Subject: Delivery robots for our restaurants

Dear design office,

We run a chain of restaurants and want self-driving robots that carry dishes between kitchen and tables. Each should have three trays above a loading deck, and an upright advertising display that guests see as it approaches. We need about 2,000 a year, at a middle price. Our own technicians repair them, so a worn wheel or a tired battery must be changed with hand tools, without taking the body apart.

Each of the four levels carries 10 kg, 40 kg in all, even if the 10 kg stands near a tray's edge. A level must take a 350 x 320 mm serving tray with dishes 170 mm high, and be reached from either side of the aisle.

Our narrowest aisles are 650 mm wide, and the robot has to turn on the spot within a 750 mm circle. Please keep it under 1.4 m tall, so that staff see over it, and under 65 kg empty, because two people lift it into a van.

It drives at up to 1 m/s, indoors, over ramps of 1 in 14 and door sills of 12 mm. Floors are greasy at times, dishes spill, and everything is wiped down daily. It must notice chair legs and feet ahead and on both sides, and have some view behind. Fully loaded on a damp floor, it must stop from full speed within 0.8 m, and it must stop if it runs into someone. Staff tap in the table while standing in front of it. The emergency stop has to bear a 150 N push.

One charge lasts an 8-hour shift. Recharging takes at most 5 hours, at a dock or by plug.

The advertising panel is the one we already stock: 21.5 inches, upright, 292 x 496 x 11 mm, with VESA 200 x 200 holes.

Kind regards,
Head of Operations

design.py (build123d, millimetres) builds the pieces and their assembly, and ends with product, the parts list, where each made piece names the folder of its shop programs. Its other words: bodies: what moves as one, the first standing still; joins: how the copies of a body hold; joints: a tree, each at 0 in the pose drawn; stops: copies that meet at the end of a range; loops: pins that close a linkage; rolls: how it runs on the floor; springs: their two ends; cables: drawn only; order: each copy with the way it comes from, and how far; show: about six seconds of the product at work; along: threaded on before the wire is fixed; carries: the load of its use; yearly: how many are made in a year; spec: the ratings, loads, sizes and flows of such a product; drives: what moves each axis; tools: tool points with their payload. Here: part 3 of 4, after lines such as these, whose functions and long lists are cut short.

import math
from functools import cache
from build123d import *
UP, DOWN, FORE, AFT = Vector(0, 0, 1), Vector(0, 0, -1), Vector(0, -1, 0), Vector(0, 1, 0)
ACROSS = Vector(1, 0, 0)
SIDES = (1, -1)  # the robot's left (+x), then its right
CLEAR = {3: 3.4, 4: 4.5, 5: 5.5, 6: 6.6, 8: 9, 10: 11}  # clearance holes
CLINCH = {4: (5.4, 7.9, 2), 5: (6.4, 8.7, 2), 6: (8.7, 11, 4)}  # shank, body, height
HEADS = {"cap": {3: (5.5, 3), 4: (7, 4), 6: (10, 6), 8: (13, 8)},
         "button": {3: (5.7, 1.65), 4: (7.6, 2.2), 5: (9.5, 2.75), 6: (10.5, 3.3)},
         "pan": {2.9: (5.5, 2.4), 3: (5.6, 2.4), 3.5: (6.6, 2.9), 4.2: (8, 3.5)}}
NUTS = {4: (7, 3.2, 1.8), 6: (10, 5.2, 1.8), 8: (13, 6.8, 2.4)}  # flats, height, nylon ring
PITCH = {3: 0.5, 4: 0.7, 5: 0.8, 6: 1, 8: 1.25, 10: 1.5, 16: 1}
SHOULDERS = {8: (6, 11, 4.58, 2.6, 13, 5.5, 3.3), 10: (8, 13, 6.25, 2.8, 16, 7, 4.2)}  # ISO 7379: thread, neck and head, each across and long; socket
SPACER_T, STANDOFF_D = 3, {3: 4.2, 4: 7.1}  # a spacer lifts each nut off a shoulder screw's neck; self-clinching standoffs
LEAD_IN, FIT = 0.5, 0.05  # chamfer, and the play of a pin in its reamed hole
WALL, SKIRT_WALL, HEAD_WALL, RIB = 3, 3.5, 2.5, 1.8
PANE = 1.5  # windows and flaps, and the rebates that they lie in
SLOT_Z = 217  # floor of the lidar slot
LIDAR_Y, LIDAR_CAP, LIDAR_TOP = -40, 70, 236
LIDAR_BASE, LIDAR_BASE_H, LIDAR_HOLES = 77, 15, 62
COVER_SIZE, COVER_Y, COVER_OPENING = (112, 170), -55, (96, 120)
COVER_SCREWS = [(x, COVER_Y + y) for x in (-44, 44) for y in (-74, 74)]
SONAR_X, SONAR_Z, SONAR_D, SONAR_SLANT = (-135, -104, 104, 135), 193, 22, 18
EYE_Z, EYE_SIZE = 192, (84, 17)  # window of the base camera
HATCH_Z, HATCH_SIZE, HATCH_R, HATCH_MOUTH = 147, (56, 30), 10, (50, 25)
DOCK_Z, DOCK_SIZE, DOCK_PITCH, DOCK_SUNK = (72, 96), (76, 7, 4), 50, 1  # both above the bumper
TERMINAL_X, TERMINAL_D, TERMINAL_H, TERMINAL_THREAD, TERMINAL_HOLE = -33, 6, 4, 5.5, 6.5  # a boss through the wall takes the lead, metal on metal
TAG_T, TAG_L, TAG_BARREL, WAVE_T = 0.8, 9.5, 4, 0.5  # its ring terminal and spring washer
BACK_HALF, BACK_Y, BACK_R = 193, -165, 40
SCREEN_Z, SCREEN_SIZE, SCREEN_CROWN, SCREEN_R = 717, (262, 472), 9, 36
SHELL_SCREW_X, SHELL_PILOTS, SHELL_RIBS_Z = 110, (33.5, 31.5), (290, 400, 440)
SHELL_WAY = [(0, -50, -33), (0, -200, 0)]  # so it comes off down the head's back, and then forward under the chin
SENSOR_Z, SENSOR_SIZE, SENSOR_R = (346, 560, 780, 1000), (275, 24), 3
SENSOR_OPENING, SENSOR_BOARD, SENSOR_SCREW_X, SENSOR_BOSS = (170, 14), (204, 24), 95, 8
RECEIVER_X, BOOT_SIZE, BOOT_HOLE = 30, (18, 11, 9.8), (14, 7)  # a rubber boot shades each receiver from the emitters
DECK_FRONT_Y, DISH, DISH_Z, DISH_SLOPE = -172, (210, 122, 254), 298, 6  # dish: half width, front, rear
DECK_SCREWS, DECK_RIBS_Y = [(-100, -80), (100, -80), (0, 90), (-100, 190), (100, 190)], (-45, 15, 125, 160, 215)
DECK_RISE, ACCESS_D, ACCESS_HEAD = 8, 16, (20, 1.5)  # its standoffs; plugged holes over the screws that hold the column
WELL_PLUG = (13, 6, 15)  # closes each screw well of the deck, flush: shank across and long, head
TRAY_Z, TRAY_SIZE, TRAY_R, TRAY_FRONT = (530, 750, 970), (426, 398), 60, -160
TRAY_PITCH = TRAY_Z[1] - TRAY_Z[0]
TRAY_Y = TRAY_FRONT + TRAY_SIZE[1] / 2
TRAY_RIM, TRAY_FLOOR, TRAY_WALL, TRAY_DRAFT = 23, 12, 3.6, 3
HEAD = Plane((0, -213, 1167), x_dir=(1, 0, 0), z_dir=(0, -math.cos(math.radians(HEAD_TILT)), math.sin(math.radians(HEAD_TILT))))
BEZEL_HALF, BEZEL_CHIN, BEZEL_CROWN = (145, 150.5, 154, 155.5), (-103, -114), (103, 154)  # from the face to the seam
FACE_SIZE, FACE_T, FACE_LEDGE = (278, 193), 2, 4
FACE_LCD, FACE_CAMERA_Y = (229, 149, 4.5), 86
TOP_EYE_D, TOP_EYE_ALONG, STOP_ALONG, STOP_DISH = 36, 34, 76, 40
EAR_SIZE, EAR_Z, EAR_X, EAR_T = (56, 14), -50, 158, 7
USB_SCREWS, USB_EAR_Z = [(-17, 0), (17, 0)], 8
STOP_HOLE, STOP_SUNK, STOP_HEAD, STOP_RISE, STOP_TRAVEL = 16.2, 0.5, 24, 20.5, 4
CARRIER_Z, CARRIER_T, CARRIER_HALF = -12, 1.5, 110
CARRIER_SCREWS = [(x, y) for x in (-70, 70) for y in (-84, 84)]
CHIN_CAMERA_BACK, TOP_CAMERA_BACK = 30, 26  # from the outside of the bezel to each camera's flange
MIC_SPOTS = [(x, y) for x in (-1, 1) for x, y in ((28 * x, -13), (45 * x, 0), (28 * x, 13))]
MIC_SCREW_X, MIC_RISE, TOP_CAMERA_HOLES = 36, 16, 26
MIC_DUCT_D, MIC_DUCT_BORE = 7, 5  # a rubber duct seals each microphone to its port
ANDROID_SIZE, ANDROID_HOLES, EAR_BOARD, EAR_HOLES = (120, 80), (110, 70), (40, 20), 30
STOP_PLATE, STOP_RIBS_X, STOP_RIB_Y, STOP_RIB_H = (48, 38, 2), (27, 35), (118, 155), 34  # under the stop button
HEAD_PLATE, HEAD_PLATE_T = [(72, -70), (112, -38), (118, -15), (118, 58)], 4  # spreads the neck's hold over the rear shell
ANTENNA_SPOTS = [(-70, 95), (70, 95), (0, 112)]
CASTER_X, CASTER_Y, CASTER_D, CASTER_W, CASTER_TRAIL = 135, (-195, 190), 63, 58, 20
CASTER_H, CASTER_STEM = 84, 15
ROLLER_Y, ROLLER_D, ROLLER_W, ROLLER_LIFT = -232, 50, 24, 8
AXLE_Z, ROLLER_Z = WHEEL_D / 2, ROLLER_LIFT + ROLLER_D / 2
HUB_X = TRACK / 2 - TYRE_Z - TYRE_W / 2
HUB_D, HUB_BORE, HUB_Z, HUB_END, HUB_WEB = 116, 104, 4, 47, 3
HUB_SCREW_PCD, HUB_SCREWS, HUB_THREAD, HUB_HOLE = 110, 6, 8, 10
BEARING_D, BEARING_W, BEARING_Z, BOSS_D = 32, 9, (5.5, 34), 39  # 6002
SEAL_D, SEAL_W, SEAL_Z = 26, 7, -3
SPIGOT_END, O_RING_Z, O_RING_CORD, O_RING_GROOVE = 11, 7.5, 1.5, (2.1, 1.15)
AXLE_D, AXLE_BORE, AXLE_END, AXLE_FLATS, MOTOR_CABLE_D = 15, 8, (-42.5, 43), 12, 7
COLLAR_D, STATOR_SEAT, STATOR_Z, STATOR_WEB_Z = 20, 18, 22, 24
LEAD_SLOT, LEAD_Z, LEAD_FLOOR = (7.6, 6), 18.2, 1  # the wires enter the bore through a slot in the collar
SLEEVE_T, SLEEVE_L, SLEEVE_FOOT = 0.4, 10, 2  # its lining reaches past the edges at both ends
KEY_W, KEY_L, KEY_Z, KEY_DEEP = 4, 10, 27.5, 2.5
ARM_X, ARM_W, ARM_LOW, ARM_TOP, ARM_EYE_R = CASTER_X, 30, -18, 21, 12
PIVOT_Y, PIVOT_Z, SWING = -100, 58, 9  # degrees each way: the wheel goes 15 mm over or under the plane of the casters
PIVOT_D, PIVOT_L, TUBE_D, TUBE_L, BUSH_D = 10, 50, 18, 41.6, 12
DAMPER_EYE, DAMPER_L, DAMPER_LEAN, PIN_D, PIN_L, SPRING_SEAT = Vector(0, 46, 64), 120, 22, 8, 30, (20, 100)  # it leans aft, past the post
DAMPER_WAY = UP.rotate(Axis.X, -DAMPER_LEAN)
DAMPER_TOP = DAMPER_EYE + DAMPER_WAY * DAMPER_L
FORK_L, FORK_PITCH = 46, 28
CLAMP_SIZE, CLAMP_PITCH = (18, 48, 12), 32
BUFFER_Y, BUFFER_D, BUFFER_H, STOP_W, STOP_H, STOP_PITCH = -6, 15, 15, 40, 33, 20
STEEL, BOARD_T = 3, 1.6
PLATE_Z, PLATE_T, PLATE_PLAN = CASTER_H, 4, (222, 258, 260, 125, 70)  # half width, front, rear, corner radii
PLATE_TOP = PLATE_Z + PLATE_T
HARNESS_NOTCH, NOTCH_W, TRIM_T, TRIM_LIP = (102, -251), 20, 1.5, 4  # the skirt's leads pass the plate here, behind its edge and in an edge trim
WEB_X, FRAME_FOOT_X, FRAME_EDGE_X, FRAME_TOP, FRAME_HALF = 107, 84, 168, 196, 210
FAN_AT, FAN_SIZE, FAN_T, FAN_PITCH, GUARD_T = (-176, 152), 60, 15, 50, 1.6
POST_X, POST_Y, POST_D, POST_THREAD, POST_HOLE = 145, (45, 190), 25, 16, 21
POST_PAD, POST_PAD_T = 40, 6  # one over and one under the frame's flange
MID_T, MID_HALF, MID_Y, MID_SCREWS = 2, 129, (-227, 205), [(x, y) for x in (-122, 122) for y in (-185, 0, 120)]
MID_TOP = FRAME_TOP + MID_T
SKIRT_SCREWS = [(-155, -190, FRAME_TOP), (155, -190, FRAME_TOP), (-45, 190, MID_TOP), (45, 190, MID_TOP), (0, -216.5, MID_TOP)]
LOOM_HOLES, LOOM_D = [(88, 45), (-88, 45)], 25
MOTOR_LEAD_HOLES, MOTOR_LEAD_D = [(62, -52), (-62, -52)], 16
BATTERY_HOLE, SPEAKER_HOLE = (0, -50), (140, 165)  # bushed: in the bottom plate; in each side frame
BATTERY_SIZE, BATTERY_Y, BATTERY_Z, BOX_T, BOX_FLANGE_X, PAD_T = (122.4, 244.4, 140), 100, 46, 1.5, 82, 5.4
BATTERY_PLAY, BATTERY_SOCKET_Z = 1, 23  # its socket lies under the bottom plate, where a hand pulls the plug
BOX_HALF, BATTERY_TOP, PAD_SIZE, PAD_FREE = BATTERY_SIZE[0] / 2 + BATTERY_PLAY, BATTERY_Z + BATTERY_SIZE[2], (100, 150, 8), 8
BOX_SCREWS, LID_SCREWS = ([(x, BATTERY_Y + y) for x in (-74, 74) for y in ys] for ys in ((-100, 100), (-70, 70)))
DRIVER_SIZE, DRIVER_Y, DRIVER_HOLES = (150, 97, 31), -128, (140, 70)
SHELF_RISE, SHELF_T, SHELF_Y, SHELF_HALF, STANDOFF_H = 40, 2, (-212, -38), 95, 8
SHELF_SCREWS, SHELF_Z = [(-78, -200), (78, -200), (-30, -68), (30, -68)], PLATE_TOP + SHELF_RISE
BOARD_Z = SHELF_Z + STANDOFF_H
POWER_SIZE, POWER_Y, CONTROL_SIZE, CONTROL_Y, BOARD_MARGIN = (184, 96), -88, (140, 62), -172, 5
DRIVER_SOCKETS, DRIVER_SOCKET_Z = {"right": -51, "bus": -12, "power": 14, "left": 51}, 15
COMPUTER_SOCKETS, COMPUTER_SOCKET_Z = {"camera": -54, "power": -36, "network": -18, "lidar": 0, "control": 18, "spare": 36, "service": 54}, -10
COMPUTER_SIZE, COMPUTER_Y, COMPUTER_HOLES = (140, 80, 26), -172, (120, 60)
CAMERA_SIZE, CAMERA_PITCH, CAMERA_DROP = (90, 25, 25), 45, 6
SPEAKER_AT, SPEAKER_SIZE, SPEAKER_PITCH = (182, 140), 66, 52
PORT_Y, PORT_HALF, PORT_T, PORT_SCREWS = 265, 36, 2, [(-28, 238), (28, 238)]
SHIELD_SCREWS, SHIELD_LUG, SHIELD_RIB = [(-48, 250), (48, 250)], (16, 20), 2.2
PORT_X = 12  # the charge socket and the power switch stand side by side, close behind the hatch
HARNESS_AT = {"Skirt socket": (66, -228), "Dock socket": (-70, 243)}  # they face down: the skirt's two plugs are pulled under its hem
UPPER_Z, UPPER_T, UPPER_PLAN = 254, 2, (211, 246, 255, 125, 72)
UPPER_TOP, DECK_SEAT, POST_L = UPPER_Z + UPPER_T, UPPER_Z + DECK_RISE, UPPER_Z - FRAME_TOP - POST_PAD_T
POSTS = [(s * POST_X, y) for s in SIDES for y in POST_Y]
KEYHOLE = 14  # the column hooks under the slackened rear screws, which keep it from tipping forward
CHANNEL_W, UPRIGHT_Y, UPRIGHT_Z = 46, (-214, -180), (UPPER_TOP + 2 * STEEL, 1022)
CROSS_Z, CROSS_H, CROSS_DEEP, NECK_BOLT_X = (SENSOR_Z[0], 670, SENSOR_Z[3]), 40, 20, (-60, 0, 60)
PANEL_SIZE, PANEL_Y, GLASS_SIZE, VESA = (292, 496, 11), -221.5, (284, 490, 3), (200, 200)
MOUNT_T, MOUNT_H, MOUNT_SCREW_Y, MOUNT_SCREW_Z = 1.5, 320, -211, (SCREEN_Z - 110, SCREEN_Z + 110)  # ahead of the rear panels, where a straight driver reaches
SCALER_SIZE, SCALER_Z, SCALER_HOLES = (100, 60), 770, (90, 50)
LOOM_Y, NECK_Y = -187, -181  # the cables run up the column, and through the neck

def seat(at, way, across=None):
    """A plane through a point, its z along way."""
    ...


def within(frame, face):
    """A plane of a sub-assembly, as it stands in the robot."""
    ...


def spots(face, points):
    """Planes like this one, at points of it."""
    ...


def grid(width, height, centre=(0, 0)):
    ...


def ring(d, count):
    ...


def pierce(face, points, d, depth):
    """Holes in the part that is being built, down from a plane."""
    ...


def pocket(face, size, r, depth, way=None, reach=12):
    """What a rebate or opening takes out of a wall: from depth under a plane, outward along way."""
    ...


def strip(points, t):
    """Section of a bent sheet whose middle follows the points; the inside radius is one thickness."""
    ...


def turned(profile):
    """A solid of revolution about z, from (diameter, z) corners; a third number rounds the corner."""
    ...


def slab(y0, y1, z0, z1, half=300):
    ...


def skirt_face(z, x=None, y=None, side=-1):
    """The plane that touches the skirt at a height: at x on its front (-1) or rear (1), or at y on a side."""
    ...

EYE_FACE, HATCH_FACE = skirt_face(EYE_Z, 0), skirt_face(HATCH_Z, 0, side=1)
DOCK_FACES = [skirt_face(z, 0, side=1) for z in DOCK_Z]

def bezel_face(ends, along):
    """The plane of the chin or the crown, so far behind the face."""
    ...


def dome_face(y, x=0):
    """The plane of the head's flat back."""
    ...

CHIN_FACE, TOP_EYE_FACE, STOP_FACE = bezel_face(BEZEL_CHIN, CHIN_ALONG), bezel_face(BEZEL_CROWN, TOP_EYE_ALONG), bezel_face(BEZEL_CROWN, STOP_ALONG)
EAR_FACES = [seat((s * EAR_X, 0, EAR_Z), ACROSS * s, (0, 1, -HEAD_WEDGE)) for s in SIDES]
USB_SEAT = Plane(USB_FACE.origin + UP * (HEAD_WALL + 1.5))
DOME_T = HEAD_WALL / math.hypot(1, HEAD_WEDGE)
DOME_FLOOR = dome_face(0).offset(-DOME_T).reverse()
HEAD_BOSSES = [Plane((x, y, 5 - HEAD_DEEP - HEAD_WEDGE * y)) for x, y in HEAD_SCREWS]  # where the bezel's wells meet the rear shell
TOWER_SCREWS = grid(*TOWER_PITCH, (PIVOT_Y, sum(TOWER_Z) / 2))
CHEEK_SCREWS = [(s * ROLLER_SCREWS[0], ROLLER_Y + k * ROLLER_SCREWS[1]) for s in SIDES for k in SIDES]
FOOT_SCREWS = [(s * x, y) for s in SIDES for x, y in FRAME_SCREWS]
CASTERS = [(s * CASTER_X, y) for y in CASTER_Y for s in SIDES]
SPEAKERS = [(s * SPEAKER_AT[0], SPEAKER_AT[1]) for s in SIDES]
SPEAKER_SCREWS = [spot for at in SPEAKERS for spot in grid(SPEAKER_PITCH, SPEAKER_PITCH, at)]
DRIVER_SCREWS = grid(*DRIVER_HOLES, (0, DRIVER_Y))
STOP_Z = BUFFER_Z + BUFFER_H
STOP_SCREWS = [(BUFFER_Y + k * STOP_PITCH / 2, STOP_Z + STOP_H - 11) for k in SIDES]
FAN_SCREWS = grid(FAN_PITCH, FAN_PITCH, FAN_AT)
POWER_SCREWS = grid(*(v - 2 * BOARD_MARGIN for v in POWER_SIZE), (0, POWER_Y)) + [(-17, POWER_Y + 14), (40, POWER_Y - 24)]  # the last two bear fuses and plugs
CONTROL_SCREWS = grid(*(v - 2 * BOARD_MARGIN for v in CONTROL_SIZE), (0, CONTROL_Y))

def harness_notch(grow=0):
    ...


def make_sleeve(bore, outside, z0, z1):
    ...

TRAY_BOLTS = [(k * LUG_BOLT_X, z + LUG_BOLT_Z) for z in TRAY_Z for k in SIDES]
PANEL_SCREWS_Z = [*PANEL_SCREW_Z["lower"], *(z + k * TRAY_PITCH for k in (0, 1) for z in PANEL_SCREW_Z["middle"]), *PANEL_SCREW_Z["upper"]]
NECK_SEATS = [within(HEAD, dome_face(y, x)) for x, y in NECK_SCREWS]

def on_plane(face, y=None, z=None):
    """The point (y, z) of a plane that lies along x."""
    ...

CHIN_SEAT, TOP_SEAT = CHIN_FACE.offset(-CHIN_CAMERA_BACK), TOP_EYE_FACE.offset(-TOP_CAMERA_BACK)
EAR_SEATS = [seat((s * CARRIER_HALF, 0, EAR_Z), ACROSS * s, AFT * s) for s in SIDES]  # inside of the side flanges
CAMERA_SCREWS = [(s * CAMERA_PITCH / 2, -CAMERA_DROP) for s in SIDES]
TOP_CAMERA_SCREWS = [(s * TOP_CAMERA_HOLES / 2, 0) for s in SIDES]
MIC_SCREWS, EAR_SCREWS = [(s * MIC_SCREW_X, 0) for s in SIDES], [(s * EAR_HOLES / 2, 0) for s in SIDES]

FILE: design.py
def make_head_carrier():
    t, z, top = CARRIER_T, CARRIER_Z - CARRIER_T / 2, Plane.XY.offset(CARRIER_Z)
    chin, crown, x = CHIN_SEAT.offset(-t / 2), TOP_SEAT.offset(-t / 2), CARRIER_HALF + t / 2
    with BuildPart() as carrier:
        with BuildSketch(top):
            RectangleRounded(2 * CARRIER_HALF - 10, 136, 5)
            with Locations(*[(u, 0) for u, _ in CARRIER_SCREWS[::2]]):
                RectangleRounded(20, 2 * CARRIER_SCREWS[1][1] + 14, 5)
        extrude(amount=-t)
        with BuildSketch(Plane.YZ):
            add(strip([on_plane(chin, z=chin.origin.Z - 13), on_plane(chin, z=z), on_plane(crown, z=z), on_plane(crown, z=crown.origin.Z - 16)], t))
        extrude(amount=48, both=True)
        with BuildSketch(Plane.XZ):
            add(strip([(-x, EAR_Z - 10), (-x, z), (x, z), (x, EAR_Z - 10)], t))
        extrude(amount=22, both=True)
        add(pocket(top.moved(Location((0, -54, 0))), (50, 12), 4, 2), mode=Mode.SUBTRACT)  # the display's ribbon
        pierce(top, CARRIER_SCREWS, CLEAR[3], t)
        pierce(top, grid(*ANDROID_HOLES), STANDOFF_D[3], t)
        pierce(CHIN_SEAT, CAMERA_SCREWS, CLEAR[3], t)
        pierce(TOP_SEAT, TOP_CAMERA_SCREWS, CLEAR[3], t)
        pierce(TOP_SEAT, MIC_SCREWS, STANDOFF_D[3], t)
        for face in EAR_SEATS:
            pierce(face.offset(t), EAR_SCREWS, STANDOFF_D[3], t)
    return carrier.part


# Circuit boards, bare

SENSOR_SCREWS = [(s * SENSOR_SCREW_X, 0) for s in SIDES]


def make_board(size, holes):
    with BuildPart() as board:
        with BuildSketch():
            RectangleRounded(*size, 2)
        extrude(amount=BOARD_T)
        pierce(Plane.XY.offset(BOARD_T), holes, 3.2, BOARD_T)
    return board.part


def make_power_board():
    return make_board(POWER_SIZE, [(x, y - POWER_Y) for x, y in POWER_SCREWS])


def make_control_board():
    return make_board(CONTROL_SIZE, [(x, y - CONTROL_Y) for x, y in CONTROL_SCREWS])


def make_tray_board():
    return make_board(SENSOR_BOARD, SENSOR_SCREWS)


def make_ear_board():
    return make_board(EAR_BOARD, EAR_SCREWS)


# Bought units

STANDING = (Align.CENTER, Align.CENTER, Align.MIN)
PIVOT = Vector(0, PIVOT_Y, PIVOT_Z)
BUMP, DROOP = (abs((DAMPER_TOP - PIVOT - (DAMPER_EYE - PIVOT).rotate(Axis.X, k * SWING)).length - DAMPER_L) for k in SIDES)  # the damper's strokes
OVERRUN, PISTON_Z, GLAND_Z = 3.4, 71, -74  # the buffer gives before the damper bottoms
CASTER_AXLE = (0, CASTER_TRAIL, CASTER_D / 2 - CASTER_H)


def block(size, at=(0, 0, 0), r=0):
    """A box that stands on a point."""
    with BuildPart() as box:
        with BuildSketch(Plane(at)):
            RectangleRounded(*size[:2], r) if r else Rectangle(*size[:2])
        extrude(amount=size[2])
    return box.part


def make_screw(head, d, length):
    across, high = HEADS[head][d]
    tip = [(0, -length), (0.2 * d, -length), (d, 0.8 * d - length)] if d % 1 else [(0, -length), (0.8 * d, -length), (d, 0.1 * d - length)]
    crown = [(across, 0.9 * high), (0.9 * across, high)] if head == "cap" else [(across, 0.2 * high), (0.85 * across, 0.6 * high), (0.5 * across, high)]
    with BuildPart() as screw:
        add(turned([*tip, (d, 0), (across, 0), *crown, (0, high)]))
        with BuildSketch(Plane.XY.offset(high)):
            if head == "pan":
                Rectangle(0.8 * d, 0.2 * d)
                Rectangle(0.2 * d, 0.8 * d)
            else:
                RegularPolygon(0.4 * d if head == "cap" else 0.3 * d, 6, major_radius=False)
        extrude(amount=-0.55 * high, mode=Mode.SUBTRACT)
    return screw.part


def make_shoulder_screw(d, length):
    thread, reach, neck, neck_l, across, high, socket = SHOULDERS[d]
    tip, lead, rim, top = 0.6 * PITCH[thread], 0.03 * d, 0.04 * across, length + high
    with BuildPart() as screw:
        add(turned([(0, -reach), (thread - 2 * tip, -reach), (thread, tip - reach), (thread, -neck_l), (neck, -neck_l), (neck, 0), (d - 2 * lead, 0), (d, lead),
                    (d, length - 2), (0.94 * d, length - 2), (0.94 * d, length), (across, length), (across, top - rim), (across - 2 * rim, top), (0, top)]))
        with BuildSketch(Plane.XY.offset(top)):
            RegularPolygon(d / 4, 6, major_radius=False)
        extrude(amount=-socket, mode=Mode.SUBTRACT)
    return screw.part


def make_nut(d, flats=None, high=None):
    flats, high, insert = NUTS.get(d, (flats, high, 0))
    with BuildPart() as nut:
        with BuildSketch():
            RegularPolygon(flats / 2, 6, major_radius=False)
        extrude(amount=high)
        Cylinder(0.47 * flats, high + insert, align=STANDING)
        Hole(d / 2)
    return nut.part


def make_clinch_nut(d):
    shank, across, high = CLINCH[d]
    return turned([(d, -0.9), (shank, -0.9), (shank, 0), (across, 0), (across, high), (d, high)])


def make_pillar():
    with BuildPart() as pillar:
        add(turned([(0, -8), (3.2, -8), (4, -7.6), (4, -1.05), (3.1, -1.05), (3.1, 0), (7.1, 0), (8.2, 0.55), (8.2, SHELF_RISE - 0.55), (7.1, SHELF_RISE), (0, SHELF_RISE)]))
        with BuildSketch():
            RegularPolygon(3.5, 6, major_radius=False, rotation=30)
        extrude(amount=SHELF_RISE, both=True, mode=Mode.INTERSECT)
        pierce(Plane.XY.offset(SHELF_RISE), [(0, 0)], 4, 8)
    return pillar.part


def make_bush():
    bore, grip = PIVOT_D + FIT, BUSH_D + 0.08
    return turned([(bore, -9), (BUSH_D - 0.6, -9), (grip, -8.2), (grip, 0), (18, 0), (18, 1), (bore, 1)])


def make_bushing(hole, bore, t):
    """Pushes straight into a plate; its tapered barb catches behind."""
    grip = hole + 0.3
    return turned([(bore, -t - 2), (grip - 1.5, -t - 2), (grip + 1.5, -t), (grip, -t), (grip, 0), (grip + 4, 0), (grip + 4, 2), (bore, 2)])


def make_edge_trim():
    """As it lies round the harness notch, on the bottom plate's underside."""
    with BuildPart() as trim:
        add(Solid.extrude(Plane.XY.offset(-TRIM_T) * harness_notch(TRIM_LIP), UP * (PLATE_T + 2 * TRIM_T)))
        add(Solid.extrude(Plane.XY.offset(-TRIM_T) * harness_notch(-TRIM_T), UP * (PLATE_T + 2 * TRIM_T)), mode=Mode.SUBTRACT)
        add(slab(-320, 0, 0, PLATE_T) - Solid.extrude(harness_notch(), UP * PLATE_T), mode=Mode.SUBTRACT)
        add(slab(-320, 1 - PLATE_PLAN[1], -10, 10), mode=Mode.SUBTRACT)
    return trim.part


def make_blanking_plug():
    (across, high), grip = ACCESS_HEAD, WALL - ACCESS_HEAD[1]
    return turned([(0, 0), (ACCESS_D - 4, 0), (ACCESS_D - 4, -grip - 2.5), (ACCESS_D - 1, -grip - 2.5), (ACCESS_D + 2, -grip), (ACCESS_D + 0.3, -grip), (ACCESS_D + 0.3, 0),
                   (across, 0), (across, high), (0, high)])


def make_well_plug():
    (grip, long, across), high = WELL_PLUG, ACCESS_HEAD[1]
    return turned([(0, 0), (grip - 4, 0), (grip - 4, -long), (grip - 1.5, -long), (grip - 0.3, 2 - long), (grip, 0), (across, 0), (across, high), (0, high)])


def make_buffer():
    return turned([(0, -BUFFER_H), (BUFFER_D, -BUFFER_H), (BUFFER_D, 0), (4, 0), (4, 10), (0, 10)])


def make_damper_body():
    seat_z, piston_z = SPRING_SEAT[1] - DAMPER_L, PISTON_Z - DAMPER_L
    with BuildPart() as body:
        add(turned([(7.1, GLAND_Z), (17, GLAND_Z), (17, seat_z), (28, seat_z), (28, seat_z + 3), (12, seat_z + 3), (12, -5), (0, -5),
                    (0, piston_z + 6 + BUMP + OVERRUN), (13, piston_z + 6 + BUMP + OVERRUN), (13, piston_z - DROOP), (7.1, piston_z - DROOP)]))
        Cylinder(8, PIN_L - 2 * STEEL - 1, rotation=(0, 90, 0))
        pierce(Plane.YZ.offset(PIN_L), [(0, 0)], PIN_D + FIT, 2 * PIN_L)
    return body.part


def make_damper_rod():
    with BuildPart() as rod:
        add(turned([(0, 5), (10, 5), (10, SPRING_SEAT[0] - 3), (28, SPRING_SEAT[0] - 3), (28, SPRING_SEAT[0]), (7, SPRING_SEAT[0]), (7, PISTON_Z),
                    (12.9, PISTON_Z), (12.9, PISTON_Z + 6), (0, PISTON_Z + 6)]))
        Cylinder(8, PIN_L - 2 * STEEL - 1, rotation=(0, 90, 0))
        pierce(Plane.YZ.offset(PIN_L), [(0, 0)], PIN_D + FIT, 2 * PIN_L)
    return rod.part


def make_caster_stem():
    with BuildPart() as stem:
        add(turned([(0, -15), (10, -15), (10, -6), (36, -6), (36, 0), (10, 0), (10, CASTER_STEM), (0, CASTER_STEM)]))
        with BuildSketch():  # a thin spanner turns it from below
            RegularPolygon(16, 6, major_radius=False)
        extrude(amount=30, both=True, mode=Mode.INTERSECT)
    return stem.part


def make_caster_hood():
    _, y, z = CASTER_AXLE
    with BuildPart() as hood:
        add(make_sleeve(10.1, 36, -16, -6))
        with BuildSketch(Plane.YZ):
            Polygon((-17, -15.5), (-14, z + 4), (y, z - 16), (y + 26, z + 6), (y + 18, -22), (14, -15.5), align=None)
        extrude(amount=3, both=True)
        with BuildSketch(Plane.YZ):  # mudguard
            with Locations((y, z)):
                Circle(CASTER_D / 2 + 3.5)
                Circle(CASTER_D / 2 + 1.5, mode=Mode.SUBTRACT)
            with Locations((y, z + 8)):
                Rectangle(100, 50, align=(Align.CENTER, Align.MIN), mode=Mode.INTERSECT)
        extrude(amount=CASTER_W / 2 - 3, both=True)
        pierce(Plane.YZ.offset(3), [(y, z)], 8.1, 6)
    return hood.part


def make_caster_wheels():
    half = [(8, 3.1), (CASTER_D - 12, 3.1), (CASTER_D - 4, 5.5), (CASTER_D, 11), (CASTER_D, 21), (CASTER_D - 4, 26.5), (CASTER_D - 12, CASTER_W / 2),
            (44, CASTER_W / 2), (42, CASTER_W / 2 - 2.5), (28, CASTER_W / 2 - 2.5), (25, CASTER_W / 2), (0, CASTER_W / 2)]
    with BuildPart() as wheels:
        add(turned([(d, -z) for d, z in half[::-1]] + half))
        fillet(wheels.edges().filter_by(GeomType.CIRCLE).filter_by(lambda e: e.radius > CASTER_D / 2 - 3), 6)
    return wheels.part


def make_roller():
    half = [(PIN_D + FIT, ROLLER_W / 2 - 0.2), (16, ROLLER_W / 2 - 0.2), (18, ROLLER_W / 2 - 3), (32, ROLLER_W / 2 - 3), (34, ROLLER_W / 2 - 1), (ROLLER_D, ROLLER_W / 2 - 1)]
    with BuildPart() as roller:
        add(turned([(d, -z) for d, z in half] + half[::-1]))
        fillet(roller.edges().filter_by(GeomType.CIRCLE).group_by(SortBy.RADIUS)[-1], 7)
    return roller.part


def make_battery():
    with BuildPart() as battery:
        Box(*BATTERY_SIZE, align=STANDING)
        fillet(battery.edges(), 4)
        add(pocket(seat((0, -BATTERY_SIZE[1] / 2, BATTERY_SOCKET_Z), FORE, ACROSS), (24, 11), 2, 8), mode=Mode.SUBTRACT)  # keyed socket for power and data
    return battery.part


def make_motor_driver():
    wide, deep, high = DRIVER_SIZE
    with BuildPart() as driver:
        add([block((wide, deep, 3), r=3), block((wide - 26, deep, high - 6))])
        add([block((2, deep, 6), (x, 0, high - 6)) for x in range(-56, 57, 8)])
        add([pocket(seat((x, deep / 2, DRIVER_SOCKET_Z), AFT, ACROSS), (18, 11), 1, 6) for x in DRIVER_SOCKETS.values()], mode=Mode.SUBTRACT)  # sockets
        pierce(Plane.XY.offset(3), grid(*DRIVER_HOLES), CLEAR[4], 3)
    return driver.part


def make_computer():
    wide, deep, high = COMPUTER_SIZE
    with BuildPart() as computer:
        add(block((wide, deep, high - 6), (0, 0, 6 - high), 4))
        add([block((wide - 8, 2, 6), (0, y, -high)) for y in range(-35, 36, 7)])
        add([pocket(seat((x, deep / 2, COMPUTER_SOCKET_Z), AFT, ACROSS), (13, 8), 1, 6) for x in COMPUTER_SOCKETS.values()], mode=Mode.SUBTRACT)  # sockets
        pierce(Plane.XY, grid(*COMPUTER_HOLES), 4, 8)
    return computer.part


def make_lidar():
    with BuildPart() as lidar:
        add(block((LIDAR_BASE, LIDAR_BASE, LIDAR_BASE_H), r=8))
        Cylinder(LIDAR_CAP / 2, LIDAR_TOP - MID_TOP, align=STANDING)
        fillet(lidar.edges().group_by(Axis.Z)[-1], 2)
        pierce(seat((0, 0, 0), DOWN, ACROSS), grid(LIDAR_HOLES, LIDAR_HOLES), 3, 6)
    return lidar.part


def make_depth_camera():
    with BuildPart() as camera:
        add(block(CAMERA_SIZE, r=10))
        pierce(Plane.XY.offset(CAMERA_SIZE[2]), [(x, 0) for x in (-28, -10, 10, 28)], 9, 1.5)
        pierce(Plane.XY.offset(6), CAMERA_SCREWS, 3, 6)
    return camera.part


def make_sonar():
    with BuildPart() as sonar:
        Cylinder(SONAR_D / 2, 20)
        split(bisect_by=Plane.XY.rotated((0, SONAR_SLANT, 0)), keep=Keep.BOTTOM)
        add(Solid.make_cylinder(8, 10, seat((0, 0, -9), DOWN)))
    return sonar.part


def make_speaker():
    with BuildPart() as speaker:
        add(block((SPEAKER_SIZE, SPEAKER_SIZE, 2), r=7))
        add(turned([(0, 0), (60, 0), (60, 5), (36, 18), (45, 18), (45, 33), (0, 33)]))
        add(turned([(0, 0), (56, 0), (20, 11), (0, 8)]), mode=Mode.SUBTRACT)
        pierce(Plane.XY.offset(2), grid(SPEAKER_PITCH, SPEAKER_PITCH), CLEAR[4], 2)
    return speaker.part


def make_fan():
    with BuildPart() as fan:
        add(block((FAN_SIZE, FAN_SIZE, FAN_T), r=4))
        pierce(Plane.XY.offset(FAN_T), [(0, 0)], FAN_SIZE - 3, FAN_T)
        Cylinder(13, FAN_T, align=STANDING)
        with Locations((0, 0, FAN_T / 2)), PolarLocations(20.5, 7):
            Box(17, 14, 1, rotation=(35, 0, 0))
        pierce(Plane.XY.offset(FAN_T), grid(FAN_PITCH, FAN_PITCH), 4.3, FAN_T)
    return fan.part


def make_fan_guard():
    with BuildPart() as guard:
        with BuildSketch():
            for d in (56, 42, 28, 14):
                Circle(d / 2)
                Circle(d / 2 - GUARD_T, mode=Mode.SUBTRACT)
            for angle in (45, -45):
                Rectangle(FAN_PITCH * math.sqrt(2), GUARD_T, rotation=angle)
            with GridLocations(FAN_PITCH, FAN_PITCH, 2, 2):
                Circle(4)
        extrude(amount=GUARD_T)
        pierce(Plane.XY.offset(GUARD_T), grid(FAN_PITCH, FAN_PITCH), CLEAR[4], GUARD_T)
    return guard.part


def make_socket(front, pins):
    """A round panel socket with pins in its bore; front: its outside, from the flange on."""
    bore, high = front[-1][0] - 3, front[-1][1]
    with BuildPart() as socket:
        add(turned([(0, -14), (12, -14), (12, -10), (16, -10), (16, 0), (19, 0), *front, (bore, high), (bore, high - 8), (0, high - 8)]))
        add([Solid.make_cylinder(0.5 if pins > 3 else 1, 6, Plane((x, y, high - 8))) for x, y in ring(0.58 * bore, pins)])
    return socket.part


def make_charge_socket():
    return make_socket([(19, 2), (16, 5)], 3)


def make_harness_socket(pins):
    return make_socket([(19, 2.5), (12, 2.5), (12, 12)], pins)


def make_ring_terminal():
    with BuildPart() as tag:
        with BuildSketch():
            Circle(3.3)
            Rectangle(5.3, 3.4, align=(Align.MIN, Align.CENTER))
            Circle(1.6, mode=Mode.SUBTRACT)
        extrude(amount=TAG_T)
        with BuildSketch(Plane.YZ.offset(TAG_L)):
            with Locations((0, TAG_BARREL / 2)):
                Circle(TAG_BARREL / 2)
                Circle(TAG_BARREL / 2 - TAG_T, mode=Mode.SUBTRACT)
        extrude(amount=-4.8)
    return tag.part


def make_power_switch():
    return turned([(0, -24), (13, -24), (13, -14), (16, -14), (16, 0), (18, 0), (18, 2), (13, 2), (13, 5), (0, 5)])


def make_stop_body():
    return turned([(0, -30), (15, -30), (15, -10), (16, -10), (16, 0), (20, 0), (20, 4), (10.1, 4), (10.1, 1), (12.1, 1), (12.1, -1 - STOP_TRAVEL), (0, -1 - STOP_TRAVEL)])


def make_stop_head():
    skirt_z = 4 + STOP_TRAVEL
    with BuildPart() as head:
        add(turned([(0, -1), (12, -1), (12, 1), (10, 1), (10, skirt_z), (STOP_HEAD - 1, skirt_z), (STOP_HEAD - 1, STOP_RISE - 5), (STOP_HEAD, STOP_RISE - 4), (STOP_HEAD, STOP_RISE), (0, STOP_RISE)]))
        fillet(head.edges().group_by(Axis.Z)[-1], 2)
    return head.part


def make_display():
    with BuildPart() as panel:
        add(block(PANEL_SIZE))
        pierce(Plane.XY.offset(6), grid(*VESA), 4, 6)
    return panel.part


def make_module(size, holes, parts):
    """A bought circuit board with its larger parts: (size, x, y) each."""
    with BuildPart() as module:
        add(make_board(size, holes))
        add([block(part, (x, y, BOARD_T)) for part, x, y in parts])
    return module.part


def make_scaler():
    return make_module(SCALER_SIZE, grid(*SCALER_HOLES), [((18, 18, 5), 0, 0), ((15, 10, 7), -25, 24), ((30, 7, 7), 10, 25), ((10, 8, 9), -25, -24)])


def make_android():
    sockets = [((14, 10, 10), x, y) for x in (-36, -18, 0, 18, 36) for y in (-34, 34)] + [((8, 10, 6), x, y) for x in (-55, 55) for y in (-18, 0, 18)]
    return make_module(ANDROID_SIZE, grid(*ANDROID_HOLES), [((44, 40, 14), 0, 0), *sockets])


def make_microphones():
    duct = TOP_CAMERA_BACK + CARRIER_T - MIC_RISE - BOARD_T - HEAD_WALL  # as squeezed against the crown
    with BuildPart() as array:
        add(make_board((100, 34), MIC_SCREWS))
        add([Solid.make_cylinder(MIC_DUCT_D / 2, duct, Plane((x, y, BOARD_T))) for x, y in MIC_SPOTS])
        pierce(Plane.XY.offset(BOARD_T + duct), MIC_SPOTS, MIC_DUCT_BORE, duct)
        pierce(Plane.XY.offset(BOARD_T), [(0, 0)], 24, BOARD_T)
    return array.part


def make_top_camera():
    with BuildPart() as camera:
        add(block((34, 30, 8), r=3))
        Cylinder(11, 22, align=STANDING)
        pierce(Plane.XY.offset(22), [(0, 0)], 9, 1.5)
        pierce(Plane.XY.offset(6), TOP_CAMERA_SCREWS, 3, 6)
    return camera.part


def make_face_camera():
    with BuildPart() as camera:
        add(block((24, 10, BOARD_T), (0, 0, -BOARD_T)))
        Cylinder(3, FACE_LEDGE - PANE - 0.2, align=STANDING)
    return camera.part


def make_usb_socket():
    with BuildPart() as socket:
        add([block((22, 12, 16), r=2), block((42, 10, 2), (0, 0, USB_EAR_Z), 4)])
        pierce(Plane.XY.offset(USB_EAR_Z + 2), USB_SCREWS, CLEAR[3], 2)
        add(block((12.5, 5.1, 10)), mode=Mode.SUBTRACT)  # USB type A
    return socket.part


# Where every copy stands, and the order in which the robot goes together.
# For service, wheels, casters and battery come out from below. Under the deck's mat the two front screws come out and the rear two are slackened;
# the column then slides aft and lifts off, and after it the skirt. Windows and face glass lie on stretch-release foam tape.
# The front shell comes off with the head in place, after four screws behind the lowest and highest window; that bares the display, and behind it the trays' bolts.

PLACES, JOINS, ORDER = {}, [], []


def put(name, *places):
    """Books copies of a piece at planes or points, and gives their names."""
    booked = PLACES.setdefault(name, [])
    booked += [at if isinstance(at, Plane) else Plane(at) for at in places]
    return [f"{name}-{k + 1}" for k in range(len(booked) - len(places), len(booked))]


def place_of(copy):
    name, number = copy.rsplit("-", 1)
    return PLACES[name][int(number) - 1]


def join(copies, hosts, kind):
    """Joins the copies to one host, or share by share to several."""
    JOINS.extend([copy, hosts[k * len(hosts) // len(copies)], kind] for k, copy in enumerate(copies))
    return copies


def bring(copies, way, travel):
    return [{"put": copies, "from": list(way), "travel": travel}]


def fit(copies, travel=25, sense=1):
    """Steps that bring each copy in along its own axis."""
    ways = {}
    for copy in copies:
        ways.setdefault(tuple(round(sense * v, 4) for v in place_of(copy).z_dir), []).append(copy)
    return [step for way, same in ways.items() for step in bring(same, way, travel)]


def group(name, first, *steps):
    """A sub-assembly that is built aside."""
    ORDER.append({"group": name, "steps": [{"put": first}, *sum(steps, [])]})
    return ["@" + name]


def members(copies):
    """All the copies in a list of copies and sub-assemblies."""
    groups = {"@" + entry["group"]: entry["steps"] for entry in ORDER if "group" in entry}
    return [each for copy in copies for each in (members([c for step in groups[copy] for c in step["put"]]) if copy in groups else [copy])]


def level(z, points, way=UP):
    return [seat((*point[:2], z), way, ACROSS) for point in points]


def screws(kind, places, travel=25):
    return fit(put(kind, *places), travel)


def clinch(d, places, hosts):
    return fit(join(put(f"Clinch nut M{d}", *places), hosts, "press"), 6)


def standoffs(length, places, hosts, d=3):
    return fit(join(put(f"Standoff M{d}x{length}", *places), hosts, "press"), length + 2, -1)


def grommets(z, plate):
    return fit(join(put("Loom grommet", *level(z, LOOM_HOLES)), plate, "snap"), 10)


def sideways(s, x, y, z, way=1):
    """A plane on the left or the right side that faces outward, or inward."""
    return seat((s * x, y, z), ACROSS * s * way, UP)

def pinned(end, d, length, rise=0):
    """A shoulder screw through a fork, with spacer and lock nut; the shoulder ends on a plane, and the screw may come down to its axis first."""
    pin = put(f"Shoulder screw {d}x{length}", end)
    way_in = [{"put": pin, "path": [list(end.z_dir * (length + 30)), [0, 0, rise]]}] if rise else fit(pin, length + 20)
    return way_in + fit(put(f"Spacer M{SHOULDERS[d][0]}", end.reverse()), 14) + fit(put(f"Lock nut M{SHOULDERS[d][0]}", end.reverse().offset(SPACER_T)), 14)


SIDE_NAMES = {1: "left", -1: "right"}
BODIES = {"frame": []}


def casters():
    """The four casters, screwed from below into the bottom plate's nuts."""
    steps = []
    for k, (x, y) in enumerate(CASTERS, 1):
        at = Plane((x, y, CASTER_H))
        stem, hood, wheels = put("Caster stem", at), put("Caster hood", at), put("Caster wheels", within(at, seat(CASTER_AXLE, ACROSS)))
        BODIES.update({f"caster {k}": hood, f"caster {k} wheels": wheels})
        steps += bring(stem + hood + wheels, DOWN, 30)
    return steps


def drive_module(s):
    """A hub motor on its swing arm, with the damper."""
    side, wheel = SIDE_NAMES[s], sideways(s, HUB_X, 0, AXLE_Z)
    axle, stator, windings = put("Axle", wheel), put("Stator", wheel), put("Windings", wheel)
    key = put("Key", within(wheel, seat((0, STATOR_SEAT / 2 - KEY_DEEP, KEY_Z), AFT, UP)))
    sleeve = join(put("Lead sleeve", within(wheel, seat((0, SLEEVE_FOOT, LEAD_Z), AFT, ACROSS))), axle, "glue")
    core = group(f"{side} stator", axle, fit(key + sleeve, 12), bring(join(stator, axle, "glue") + windings, wheel.z_dir, 40),
                 fit(join(put("Encoder reader", wheel), stator, "glue"), 70, -1))
    hub, cover = put("Hub", wheel), put("Hub cover", wheel)
    inner = put("Bearing inner ring", *(wheel.offset(z) for z in BEARING_Z))
    outer = join(put("Bearing outer ring", *(wheel.offset(z) for z in BEARING_Z)), cover + hub, "press")
    rotor = group(f"{side} rotor", hub, [{"put": join(put("Tyre", wheel), hub, "overmould"), "in_place": "poured"}],
                  fit(join(put("Magnet ring", wheel), hub, "glue"), 40, -1), fit([outer[1], inner[1]], 45, -1))
    lid = group(f"{side} hub cover", cover, fit([outer[0], inner[0]], 12), fit(join(put("Shaft seal", wheel.offset(SEAL_Z)), cover, "press"), 10, -1),
                fit(join(put("Encoder ring", wheel), cover, "glue"), 8), fit(put("O-ring", wheel.offset(O_RING_Z)), 10))
    seal = join(put("Lead seal", wheel.offset(AXLE_END[0])), axle, "press")
    cover_screws = spots(wheel.offset(HUB_Z - HUB_WEB).reverse(), ring(HUB_SCREW_PCD, HUB_SCREWS))
    motor = group(f"{side} hub motor", rotor, bring(core, -wheel.z_dir, 50), bring(lid, -wheel.z_dir, 60), screws("Button screw M3x10", cover_screws, 12), fit(seal, 12, -1))

    arm, tube = put("Swing arm", (s * ARM_X, 0, AXLE_Z)), put("Pivot tube", sideways(s, ARM_X, PIVOT_Y, PIVOT_Z))
    bushes = put("Bush", *(sideways(s, ARM_X + k * TUBE_L / 2, PIVOT_Y, PIVOT_Z, k) for k in SIDES))
    eye, top = (seat(at + ACROSS * s * ARM_X, DAMPER_WAY, ACROSS) for at in (DAMPER_EYE, DAMPER_TOP))
    body, rod, spring = put("Damper body", top), put("Damper rod", eye), put("Damper spring", eye.offset(SPRING_SEAT[0]))
    bolts = [(s * ARM_X, k * CLAMP_PITCH / 2) for k in SIDES]
    module = group(f"{side} drive", arm, fit(join(tube, arm, "weld"), 45),  # MIG, in a jig
                   clinch(6, level(AXLE_Z + ARM_TOP, bolts), arm), fit(join(bushes, tube, "press"), 12),
                   bring(body + rod + spring, DAMPER_WAY, 30), pinned(sideways(s, ARM_X - PIN_L / 2, DAMPER_EYE.Y, DAMPER_EYE.Z), PIN_D, PIN_L),
                   bring(put("Axle clamp", (s * ARM_X, 0, AXLE_Z + AXLE_FLATS / 2)), DOWN, 40), bring(motor, DOWN, 45),
                   bring(put("Axle clamp", (s * ARM_X, 0, AXLE_Z - AXLE_FLATS / 2 - CLAMP_SIZE[2])), DOWN, 20),
                   screws("Cap screw M6x45", level(AXLE_Z - AXLE_FLATS / 2 - CLAMP_SIZE[2], bolts, DOWN), 50))
    turning = [copy for copy in members(motor) if copy not in members(core) + inner + seal]
    BODIES.update({f"{side} arm": [copy for copy in members(module) if copy not in turning + body + rod + spring],
                   f"{side} wheel": turning, f"{side} damper": body + spring, f"{side} damper rod": rod})
    return module


def side_module(s):
    """A side frame with its posts, pivot fork, damper fork and bump stop."""
    frame = put(f"{SIDE_NAMES[s].title()} frame", (0, 0, 0))
    fork, fork_screws = put("Damper fork", DAMPER_TOP + ACROSS * s * ARM_X), [(s * ARM_X, DAMPER_TOP.Y + k * FORK_PITCH / 2) for k in SIDES]
    bracket = put("Buffer bracket", seat((0, BUFFER_Y, STOP_Z), UP, ACROSS * s))
    fork = group(f"{SIDE_NAMES[s]} damper fork", fork, clinch(4, level(FRAME_TOP - 2 * STEEL, fork_screws, DOWN), fork))
    stop = group(f"{SIDE_NAMES[s]} bump stop", bracket, clinch(4, level(STOP_Z + STEEL, [(s * ARM_X, BUFFER_Y)]), bracket),
                 fit(put("Buffer", (s * ARM_X, BUFFER_Y, STOP_Z)), 15, -1))
    pivot = seat((s * ARM_X, PIVOT_Y, PIVOT_Z), UP, ACROSS * s)
    plate = put("Fork plate", pivot)
    tower = group(f"{SIDE_NAMES[s]} pivot fork", plate, bring(join(put("Pivot fork", pivot), plate, "weld"), ACROSS * s, 10))  # MIG, then reamed in line
    posts = [(s * POST_X, y) for y in POST_Y]
    steps = [clinch(4, level(FRAME_TOP - STEEL, [spot for spot in MID_SCREWS + SKIRT_SCREWS if s * spot[0] > WEB_X], DOWN), frame),
             clinch(6, [sideways(s, WEB_X, y, z, -1) for y, z in STOP_SCREWS + TOWER_SCREWS], frame),
             fit(put("Post pad", *level(FRAME_TOP, posts), *level(FRAME_TOP - STEEL, posts, DOWN))), fit(put("Post", *level(FRAME_TOP + POST_PAD_T, posts))),
             screws("Cap screw M8x25", level(FRAME_TOP - STEEL - POST_PAD_T, posts, DOWN), 30),
             bring(fork, ACROSS * s, 60), screws("Button screw M4x10", level(FRAME_TOP, fork_screws)),
             bring(stop + tower, ACROSS * s, 60), screws("Button screw M6x12", [sideways(s, WEB_X + 2 * STEEL, y, z) for y, z in STOP_SCREWS + TOWER_SCREWS]),
             fit(join(put("Frame bushing", sideways(s, WEB_X + STEEL, *SPEAKER_HOLE)), frame, "snap"), 10)]
    if s > 0:
        fan = Plane.YZ.offset(WEB_X + STEEL)
        steps += [fit(put("Fan", *spots(fan, [FAN_AT])), 60), fit(put("Fan guard", *spots(fan.offset(FAN_T), [FAN_AT])), 50),
                  screws("Button screw M4x25", spots(fan.offset(FAN_T + GUARD_T), FAN_SCREWS), 30),
                  fit(put("Lock nut M4", *(at.reverse() for at in spots(fan.offset(-STEEL), FAN_SCREWS))), 10)]
    return group(f"{SIDE_NAMES[s]} side", frame, *steps)


def running_gear(plate):
    steps = fit(join(put("Weld nut M10", *level(PLATE_TOP, CASTERS)), plate, "weld"), 10)  # coated afterwards
    steps += clinch(6, level(PLATE_Z, FOOT_SCREWS, DOWN) + level(PLATE_TOP, CHEEK_SCREWS), plate)
    steps += casters() + bring(join(put("Edge trim", (0, 0, PLATE_Z)), plate, "glue"), FORE, 25)
    steps += bring(put("Roller cheek", *(seat((0, ROLLER_Y, ROLLER_Z), UP, ACROSS * s) for s in SIDES)), DOWN, 30)
    steps += screws("Button screw M6x12", level(PLATE_Z - STEEL, CHEEK_SCREWS, DOWN))
    BODIES["roller"] = put("Roller", sideways(1, 0, ROLLER_Y, ROLLER_Z))
    steps += bring(BODIES["roller"], DOWN, 50) + pinned(sideways(1, -PIN_L / 2, ROLLER_Y, ROLLER_Z), PIN_D, PIN_L)
    steps += fit(put("Speaker", *level(PLATE_TOP, SPEAKERS))) + screws("Button screw M4x8", level(PLATE_TOP + 2, SPEAKER_SCREWS))
    steps += bring(side_module(1) + side_module(-1), UP, 120) + screws("Button screw M6x12", level(PLATE_TOP + STEEL, FOOT_SCREWS))
    for s in SIDES:
        steps += bring(drive_module(s), DOWN, 190) + pinned(sideways(s, ARM_X - PIVOT_L / 2, PIVOT_Y, PIVOT_Z), PIVOT_D, PIVOT_L)
        steps += pinned(sideways(s, ARM_X + PIN_L / 2, DAMPER_TOP.Y, DAMPER_TOP.Z, -1), PIN_D, PIN_L, 100)
    bushings = put("Lead bushing", *level(PLATE_TOP, MOTOR_LEAD_HOLES)) + put("Battery bushing", *level(PLATE_TOP, [BATTERY_HOLE]))
    return steps + fit(join(bushings, plate, "snap"), 10)


def electrics():
    lid, lid_z = put("Battery lid", (0, BATTERY_Y, PLATE_TOP)), BATTERY_TOP + PAD_T
    lid = group("battery lid", lid, fit(join(put("Battery pad", (0, BATTERY_Y, lid_z)), lid, "glue"), 110, -1))
    steps = bring(put("Battery tray", (0, BATTERY_Y, PLATE_Z)), DOWN, 40) + screws("Button screw M4x8", level(PLATE_Z - BOX_T, BOX_SCREWS, DOWN))
    steps += fit(put("Battery", (0, BATTERY_Y, BATTERY_Z)), 160) + bring(lid, UP, 120) + screws("Button screw M4x8", level(PLATE_TOP + BOX_T, LID_SCREWS))
    steps += fit(put("Motor driver", (0, DRIVER_Y, PLATE_TOP)), 120) + screws("Button screw M4x8", level(PLATE_TOP + 3, DRIVER_SCREWS))
    shelf = put("Board shelf", (0, 0, SHELF_Z))
    shelf = group("board shelf", shelf, standoffs(STANDOFF_H, level(SHELF_Z, POWER_SCREWS + CONTROL_SCREWS), shelf))
    steps += fit(put("Pillar", *level(PLATE_TOP, SHELF_SCREWS))) + bring(shelf, UP, 80) + screws("Button screw M4x8", level(SHELF_Z + SHELF_T, SHELF_SCREWS))
    steps += fit(put("Power board", POWER_AT) + put("Control board", CONTROL_AT), 70) + screws("Pan screw M3x6", level(BOARD_Z + BOARD_T, POWER_SCREWS + CONTROL_SCREWS))
    port = group("charging port", put("Port bracket", (0, 0, PLATE_TOP)), fit(put("Charge socket", PORT) + put("Power switch", SWITCH), 30),
                 fit(put("Panel nut", *(at.offset(-PORT_T).reverse() for at in (PORT, SWITCH))), 28))
    steps += fit(put("Dock shield", (0, 0, 0)), 40) + screws("Button screw M4x8", level(PLATE_TOP + WALL, SHIELD_SCREWS))
    steps += bring(port, UP, 90) + screws("Button screw M4x8", level(PLATE_TOP + PORT_T, PORT_SCREWS))
    for name, at in HARNESS.items():
        steps += fit(put(name, at), 30) + fit(put("Panel nut", at.offset(-PLATE_T).reverse()), 28)
    mid = put("Mid plate", (0, 0, FRAME_TOP))
    mid = group("sensor deck", mid, clinch(4, level(FRAME_TOP, SKIRT_SCREWS[2:], DOWN), mid), grommets(MID_TOP, mid),
                fit(put("Depth camera", BASE_CAMERA)), screws("Pan screw M3x6", spots(BASE_CAMERA.offset(-MID_T).rotated((0, 0, 180)), CAMERA_SCREWS), 10),
                fit(put("Lidar", (0, LIDAR_Y, MID_TOP))), screws("Pan screw M3x6", level(FRAME_TOP, grid(LIDAR_HOLES, LIDAR_HOLES, (0, LIDAR_Y)), DOWN)),
                fit(put("Computer", (0, COMPUTER_Y, FRAME_TOP)), 40, -1), screws("Button screw M4x8", level(MID_TOP, grid(*COMPUTER_HOLES, (0, COMPUTER_Y)))))
    return steps + bring(mid, UP, 90) + screws("Button screw M4x8", level(MID_TOP, MID_SCREWS))


def base_shell():
    skirt = put("Skirt", (0, 0, 0))
    dock_screws = [at for face in DOCK_FACES for at in spots(face.offset(-SKIRT_WALL).reverse(), [(s * DOCK_PITCH / 2, 0) for s in SIDES])]
    shell = group("skirt", skirt, bring(join(put("Contact strip", (0, 0, 0)), skirt, "glue"), UP, 220),
                  fit(join(put("Sonar", *SONARS), skirt, "glue")), bring(join(put("Base window", EYE_FACE), skirt, "glue"), FORE, 10),
                  fit(put("Dock contact", *(face.offset(-DOCK_SUNK) for face in DOCK_FACES))), screws("Pan screw M3x6", dock_screws),
                  fit(put("Ring terminal", *TERMINALS), 10), fit(put("Wave washer M3", *(at.offset(TAG_T) for at in TERMINALS)), 10),
                  screws("Pan screw M3x6", [at.offset(TAG_T + WAVE_T) for at in TERMINALS]),
                  bring(join(put("Glow strip", (0, 0, 0)), skirt, "glue"), DOWN, 40), bring(join(put("Front bumper", (0, 0, 0)), skirt, "glue"), FORE, 290),
                  bring(join(put("Rear bumper", (0, 0, 0)), skirt, "glue"), AFT, 290))
    steps = bring(shell, UP, 230) + screws("Button screw M4x10", [Plane((x, y, z + SKIRT_WALL)) for x, y, z in SKIRT_SCREWS], 40)
    cover = put("Lidar cover", (0, COVER_Y, SLOT_Z))
    cover = group("lidar cover", cover, fit(join(put("Lidar seal", (0, LIDAR_Y, SLOT_Z - PANE)), cover, "glue"), 10, -1))
    steps += bring(cover, UP, 40) + screws("Tapping screw 2.9x9.5", level(SLOT_Z, COVER_SCREWS))
    BODIES["service hatch"] = put("Hatch", HATCH_FACE)
    return steps + fit(BODIES["service hatch"], 50)


def column():
    plate, beams = put("Upper plate", (0, 0, UPPER_Z)), put("Foot beam", *((s * POST_X, 0, UPPER_TOP) for s in SIDES))
    uprights, crosses = put("Upright", *((s * POST_X, 0, 0) for s in SIDES)), put("Cross member", *((0, UPRIGHT_Y[0], z) for z in CROSS_Z))
    for upright in uprights:  # MIG in a jig, coated afterwards
        join(crosses, [upright], "weld")
    mount_nuts = [sideways(s, POST_X + CHANNEL_W / 2 - STEEL, MOUNT_SCREW_Y, z, -1) for s in SIDES for z in MOUNT_SCREW_Z]
    neck_bolts = [(x, CROSS_Z[2]) for x in NECK_BOLT_X]
    frame = group("column frame", plate, fit(join(beams, plate, "weld")), fit(join(uprights, beams, "weld"), 60), bring(crosses, FORE, 40),
                  standoffs(DECK_RISE, level(UPPER_Z, DECK_SCREWS), plate, 4), clinch(4, mount_nuts, uprights),
                  clinch(6, [seat((x, UPRIGHT_Y[0] + STEEL, z), AFT) for x, z in neck_bolts], crosses[2:]), grommets(UPPER_TOP, plate),
                  bring(join(put("Loom comb", *((0, LOOM_Y, z - CROSS_H / 2) for z in CROSS_Z[1:])), crosses[1:], "glue"), DOWN, 10))
    steps = screws("Cap screw M8x16", level(UPPER_TOP + STEEL, POSTS[1::2]), 40) + [{"put": frame, "path": [[0, KEYHOLE, 0], [0, 0, 40]]}]
    steps += screws("Cap screw M8x16", level(UPPER_TOP + STEEL, POSTS[::2]), 40)
    deck = put("Deck", (0, 0, 0))
    steps += fit(deck, 90) + screws("Button screw M4x10", level(DECK_SEAT + WALL, DECK_SCREWS), 50)
    steps += fit(join(put("Blanking plug", *level(DISH_Z - ACCESS_HEAD[1], POSTS)), deck, "snap"), 10)
    steps += fit(join(put("Well plug", *level(DISH_Z - ACCESS_HEAD[1], DECK_SCREWS)), deck, "press"), 10)
    panels = put("Lower panel", (0, 0, 0)) + put("Middle panel", (0, 0, 0), (0, 0, TRAY_PITCH)) + put("Upper panel", (0, 0, 0))
    for k, (panel, at) in enumerate(zip(panels, TRAY_BOARDS), 1):
        board, boots = put("Tray board", at), put("Sensor boot", *spots(at.offset(BOARD_T), [(s * RECEIVER_X, 0) for s in SIDES]))
        board = group(f"tray board {k}", board, fit(join(boots, board, "glue"), 10))
        fitted = group(f"rear panel {k}", [panel], bring(board, FORE, 25), screws("Tapping screw 2.9x9.5", spots(at.reverse(), SENSOR_SCREWS)))
        steps += [{"put": fitted, "path": [[0, 0, 20], [0, 60, 0]]}] if k == 1 else bring(fitted, AFT, 60)
    steps += screws("Tapping screw 3.5x13", [seat((s * POST_X, UPRIGHT_Y[1] - STEEL, z), FORE) for s in SIDES for z in PANEL_SCREWS_Z], 40)
    steps += bring(put("Tray", *((0, 0, z) for z in TRAY_Z)), AFT, 40)
    steps += screws("Cap screw M6x16", [seat((s * POST_X + x, UPRIGHT_Y[1] - STEEL, z), FORE) for s in SIDES for x, z in TRAY_BOLTS], 50)
    neck = put("Neck bracket", (0, 0, 0))
    steps += bring(group("neck", neck, clinch(5, [at.offset(STEEL) for at in NECK_SEATS], neck)), FORE, 60)
    steps += screws("Button screw M6x12", spots(Plane.XZ.offset(STEEL - UPRIGHT_Y[0]), neck_bolts))
    mount, panel = put("Display mount", (0, 0, SCREEN_Z)), put("Display", SCREEN)
    screen = group("display", mount, standoffs(STANDOFF_H, spots(SCALER.offset(-STANDOFF_H), grid(*SCALER_HOLES)), mount), fit(panel),
                   screws("Button screw M4x6", spots(SCREEN.offset(-MOUNT_T).reverse(), grid(*VESA))),
                   fit(join(put("Display glass", SCREEN.offset(PANEL_SIZE[2])), panel, "glue")),
                   fit(put("Scaler", SCALER)), screws("Pan screw M3x6", spots(SCALER.offset(BOARD_T), grid(*SCALER_HOLES))))
    steps += bring(screen, FORE, 50) + screws("Button screw M4x8", [at.offset(-STEEL - MOUNT_T).reverse() for at in mount_nuts], 60)
    steps += head() + [{"put": put("Front shell", (0, 0, 0)), "path": [list(move) for move in SHELL_WAY]}]
    steps += screws("Tapping screw 4.2x32", [seat((s * SHELL_SCREW_X, UPRIGHT_Y[0] + STEEL, z), AFT) for s in SIDES for z in CROSS_Z[::2]], 70)
    return steps + fit(join(put("Sensor window", *(seat((0, BACK_Y, z), AFT, ACROSS) for z in SENSOR_Z)), panels, "glue"), 10)  # on foam tape


def head():
    def on(*faces):
        return [within(HEAD, face) for face in faces]

    def board(name, face, holes):
        return fit(put(name, *on(face))) + screws("Pan screw M3x6", on(*spots(face.offset(BOARD_T), holes)))

    def camera(name, face, holes):
        return fit(put(name, *on(face))) + screws("Pan screw M3x6", on(*(at.reverse() for at in spots(face.offset(-CARRIER_T), holes))), 8)

    shell, bezel, carrier = put("Head shell", HEAD), put("Bezel", HEAD), put("Head carrier", HEAD)
    antennas = on(*(dome_face(y, x).offset(-DOME_T).reverse() for x, y in ANTENNA_SPOTS))
    rear = group("head shell", shell, fit(put("USB socket", *on(USB_SEAT))), screws("Tapping screw 2.9x9.5", on(*spots(USB_SEAT.offset(USB_EAR_Z + 2), USB_SCREWS))),
                 fit(join(put("Antenna", *antennas) + put("Head plate", *on(DOME_FLOOR)), shell, "glue")))
    steps = bring(rear, HEAD.z_dir, 90) + screws("Button screw M5x12", [at.offset(-DOME_T - HEAD_PLATE_T).reverse() for at in NECK_SEATS])
    backing = STOP.offset(-HEAD_WALL - FIT)
    posts = standoffs(STANDOFF_H, on(*spots(ANDROID.offset(-STANDOFF_H), grid(*ANDROID_HOLES))), carrier)
    posts += standoffs(MIC_RISE, on(*spots(MICROPHONES.offset(-MIC_RISE), MIC_SCREWS)), carrier)
    posts += standoffs(MIC_RISE, on(*(at for face in EAR_BOARDS for at in spots(face.offset(-MIC_RISE), EAR_SCREWS))), carrier)
    works = group("head carrier", carrier, posts, camera("Depth camera", CHIN_SEAT, CAMERA_SCREWS), camera("Top camera", TOP_SEAT, TOP_CAMERA_SCREWS),
                  board("Android computer", ANDROID, grid(*ANDROID_HOLES)), board("Microphones", MICROPHONES, MIC_SCREWS),
                  *(board("Ear board", face, EAR_SCREWS) for face in EAR_BOARDS))
    BODIES["stop button"] = put("Stop head", STOP)
    front = group("bezel", bezel, fit(join(put("Face camera", *on(FACE_CAMERA)), bezel, "glue"), 20, -1), bring(works, -HEAD.z_dir, 100),
                  screws("Tapping screw 2.9x9.5", on(*level(CARRIER_Z - CARRIER_T, CARRIER_SCREWS, DOWN))),
                  fit(put("Stop body", STOP) + BODIES["stop button"], 35), fit(put("Stop plate", backing), 30, -1),
                  fit(put("Panel nut", backing.offset(-STOP_PLATE[2]).reverse()), 30),
                  fit(join(put("Chin window", *on(CHIN_FACE)) + put("Top window", *on(bezel_face(BEZEL_CROWN, TOP_EYE_ALONG - 0.4))) + put("Ear light", *on(*EAR_FACES)), bezel, "glue"), 10))
    steps += bring(front, HEAD.z_dir, 70) + screws("Tapping screw 3.5x25", on(*(at.offset(2) for at in HEAD_BOSSES)), 95)
    glass = join(put("Face glass", HEAD.offset(-PANE)), bezel, "glue")  # on foam tape
    face = group("face", glass, fit(join(put("Face display", HEAD.offset(-PANE - FACE_LCD[2])), glass, "glue"), 10, -1))
    BODIES["USB flap"] = put("USB flap", USB_FLAP_FACE)
    return steps + bring(face, HEAD.z_dir, 20) + fit(BODIES["USB flap"], 25)


def mats():
    laid = join(put("Tray mat", *((0, TRAY_Y, z - TRAY_FLOOR) for z in TRAY_Z)), members([f"Tray-{k}" for k in (1, 2, 3)]), "rests")
    return fit(laid + join(put("Deck mat", (0, (DISH[2] - DISH[1]) / 2, DISH_Z)), ["Deck-1"], "rests"), 20)


POWER_AT, CONTROL_AT = Plane((0, POWER_Y, BOARD_Z)), Plane((0, CONTROL_Y, BOARD_Z))
PORT, SWITCH = (seat((x, PORT_Y, HATCH_Z), AFT, ACROSS) for x in (-PORT_X, PORT_X))
HARNESS = {name: seat((*at, PLATE_Z), DOWN, ACROSS) for name, at in HARNESS_AT.items()}
TERMINALS = [seat(face.from_local_coords((TERMINAL_X, 0, -DOCK_SUNK - TERMINAL_H)), -face.z_dir, -ACROSS) for face in DOCK_FACES]
BASE_CAMERA, SCREEN = seat((0, MID_Y[0], EYE_Z), FORE, ACROSS), seat((0, PANEL_Y, SCREEN_Z), FORE, ACROSS)
SONARS = [seat(face.origin, FORE, (face.z_dir.X, 0, face.z_dir.Z)) for face in (skirt_face(SONAR_Z, x) for x in SONAR_X)]
TRAY_BOARDS = [seat((0, BACK_Y - WALL - SENSOR_BOSS - BOARD_T, z), AFT, -ACROSS) for z in SENSOR_Z]
SCALER = seat((0, PANEL_Y + STANDOFF_H, SCALER_Z), AFT, -ACROSS)
ANDROID, FACE_CAMERA = seat((0, 0, CARRIER_Z - STANDOFF_H), DOWN, -ACROSS), Plane((0, FACE_CAMERA_Y, -FACE_LEDGE))

MICROPHONES, EAR_BOARDS = TOP_SEAT.offset(MIC_RISE - CARRIER_T), [face.offset(MIC_RISE) for face in EAR_SEATS]
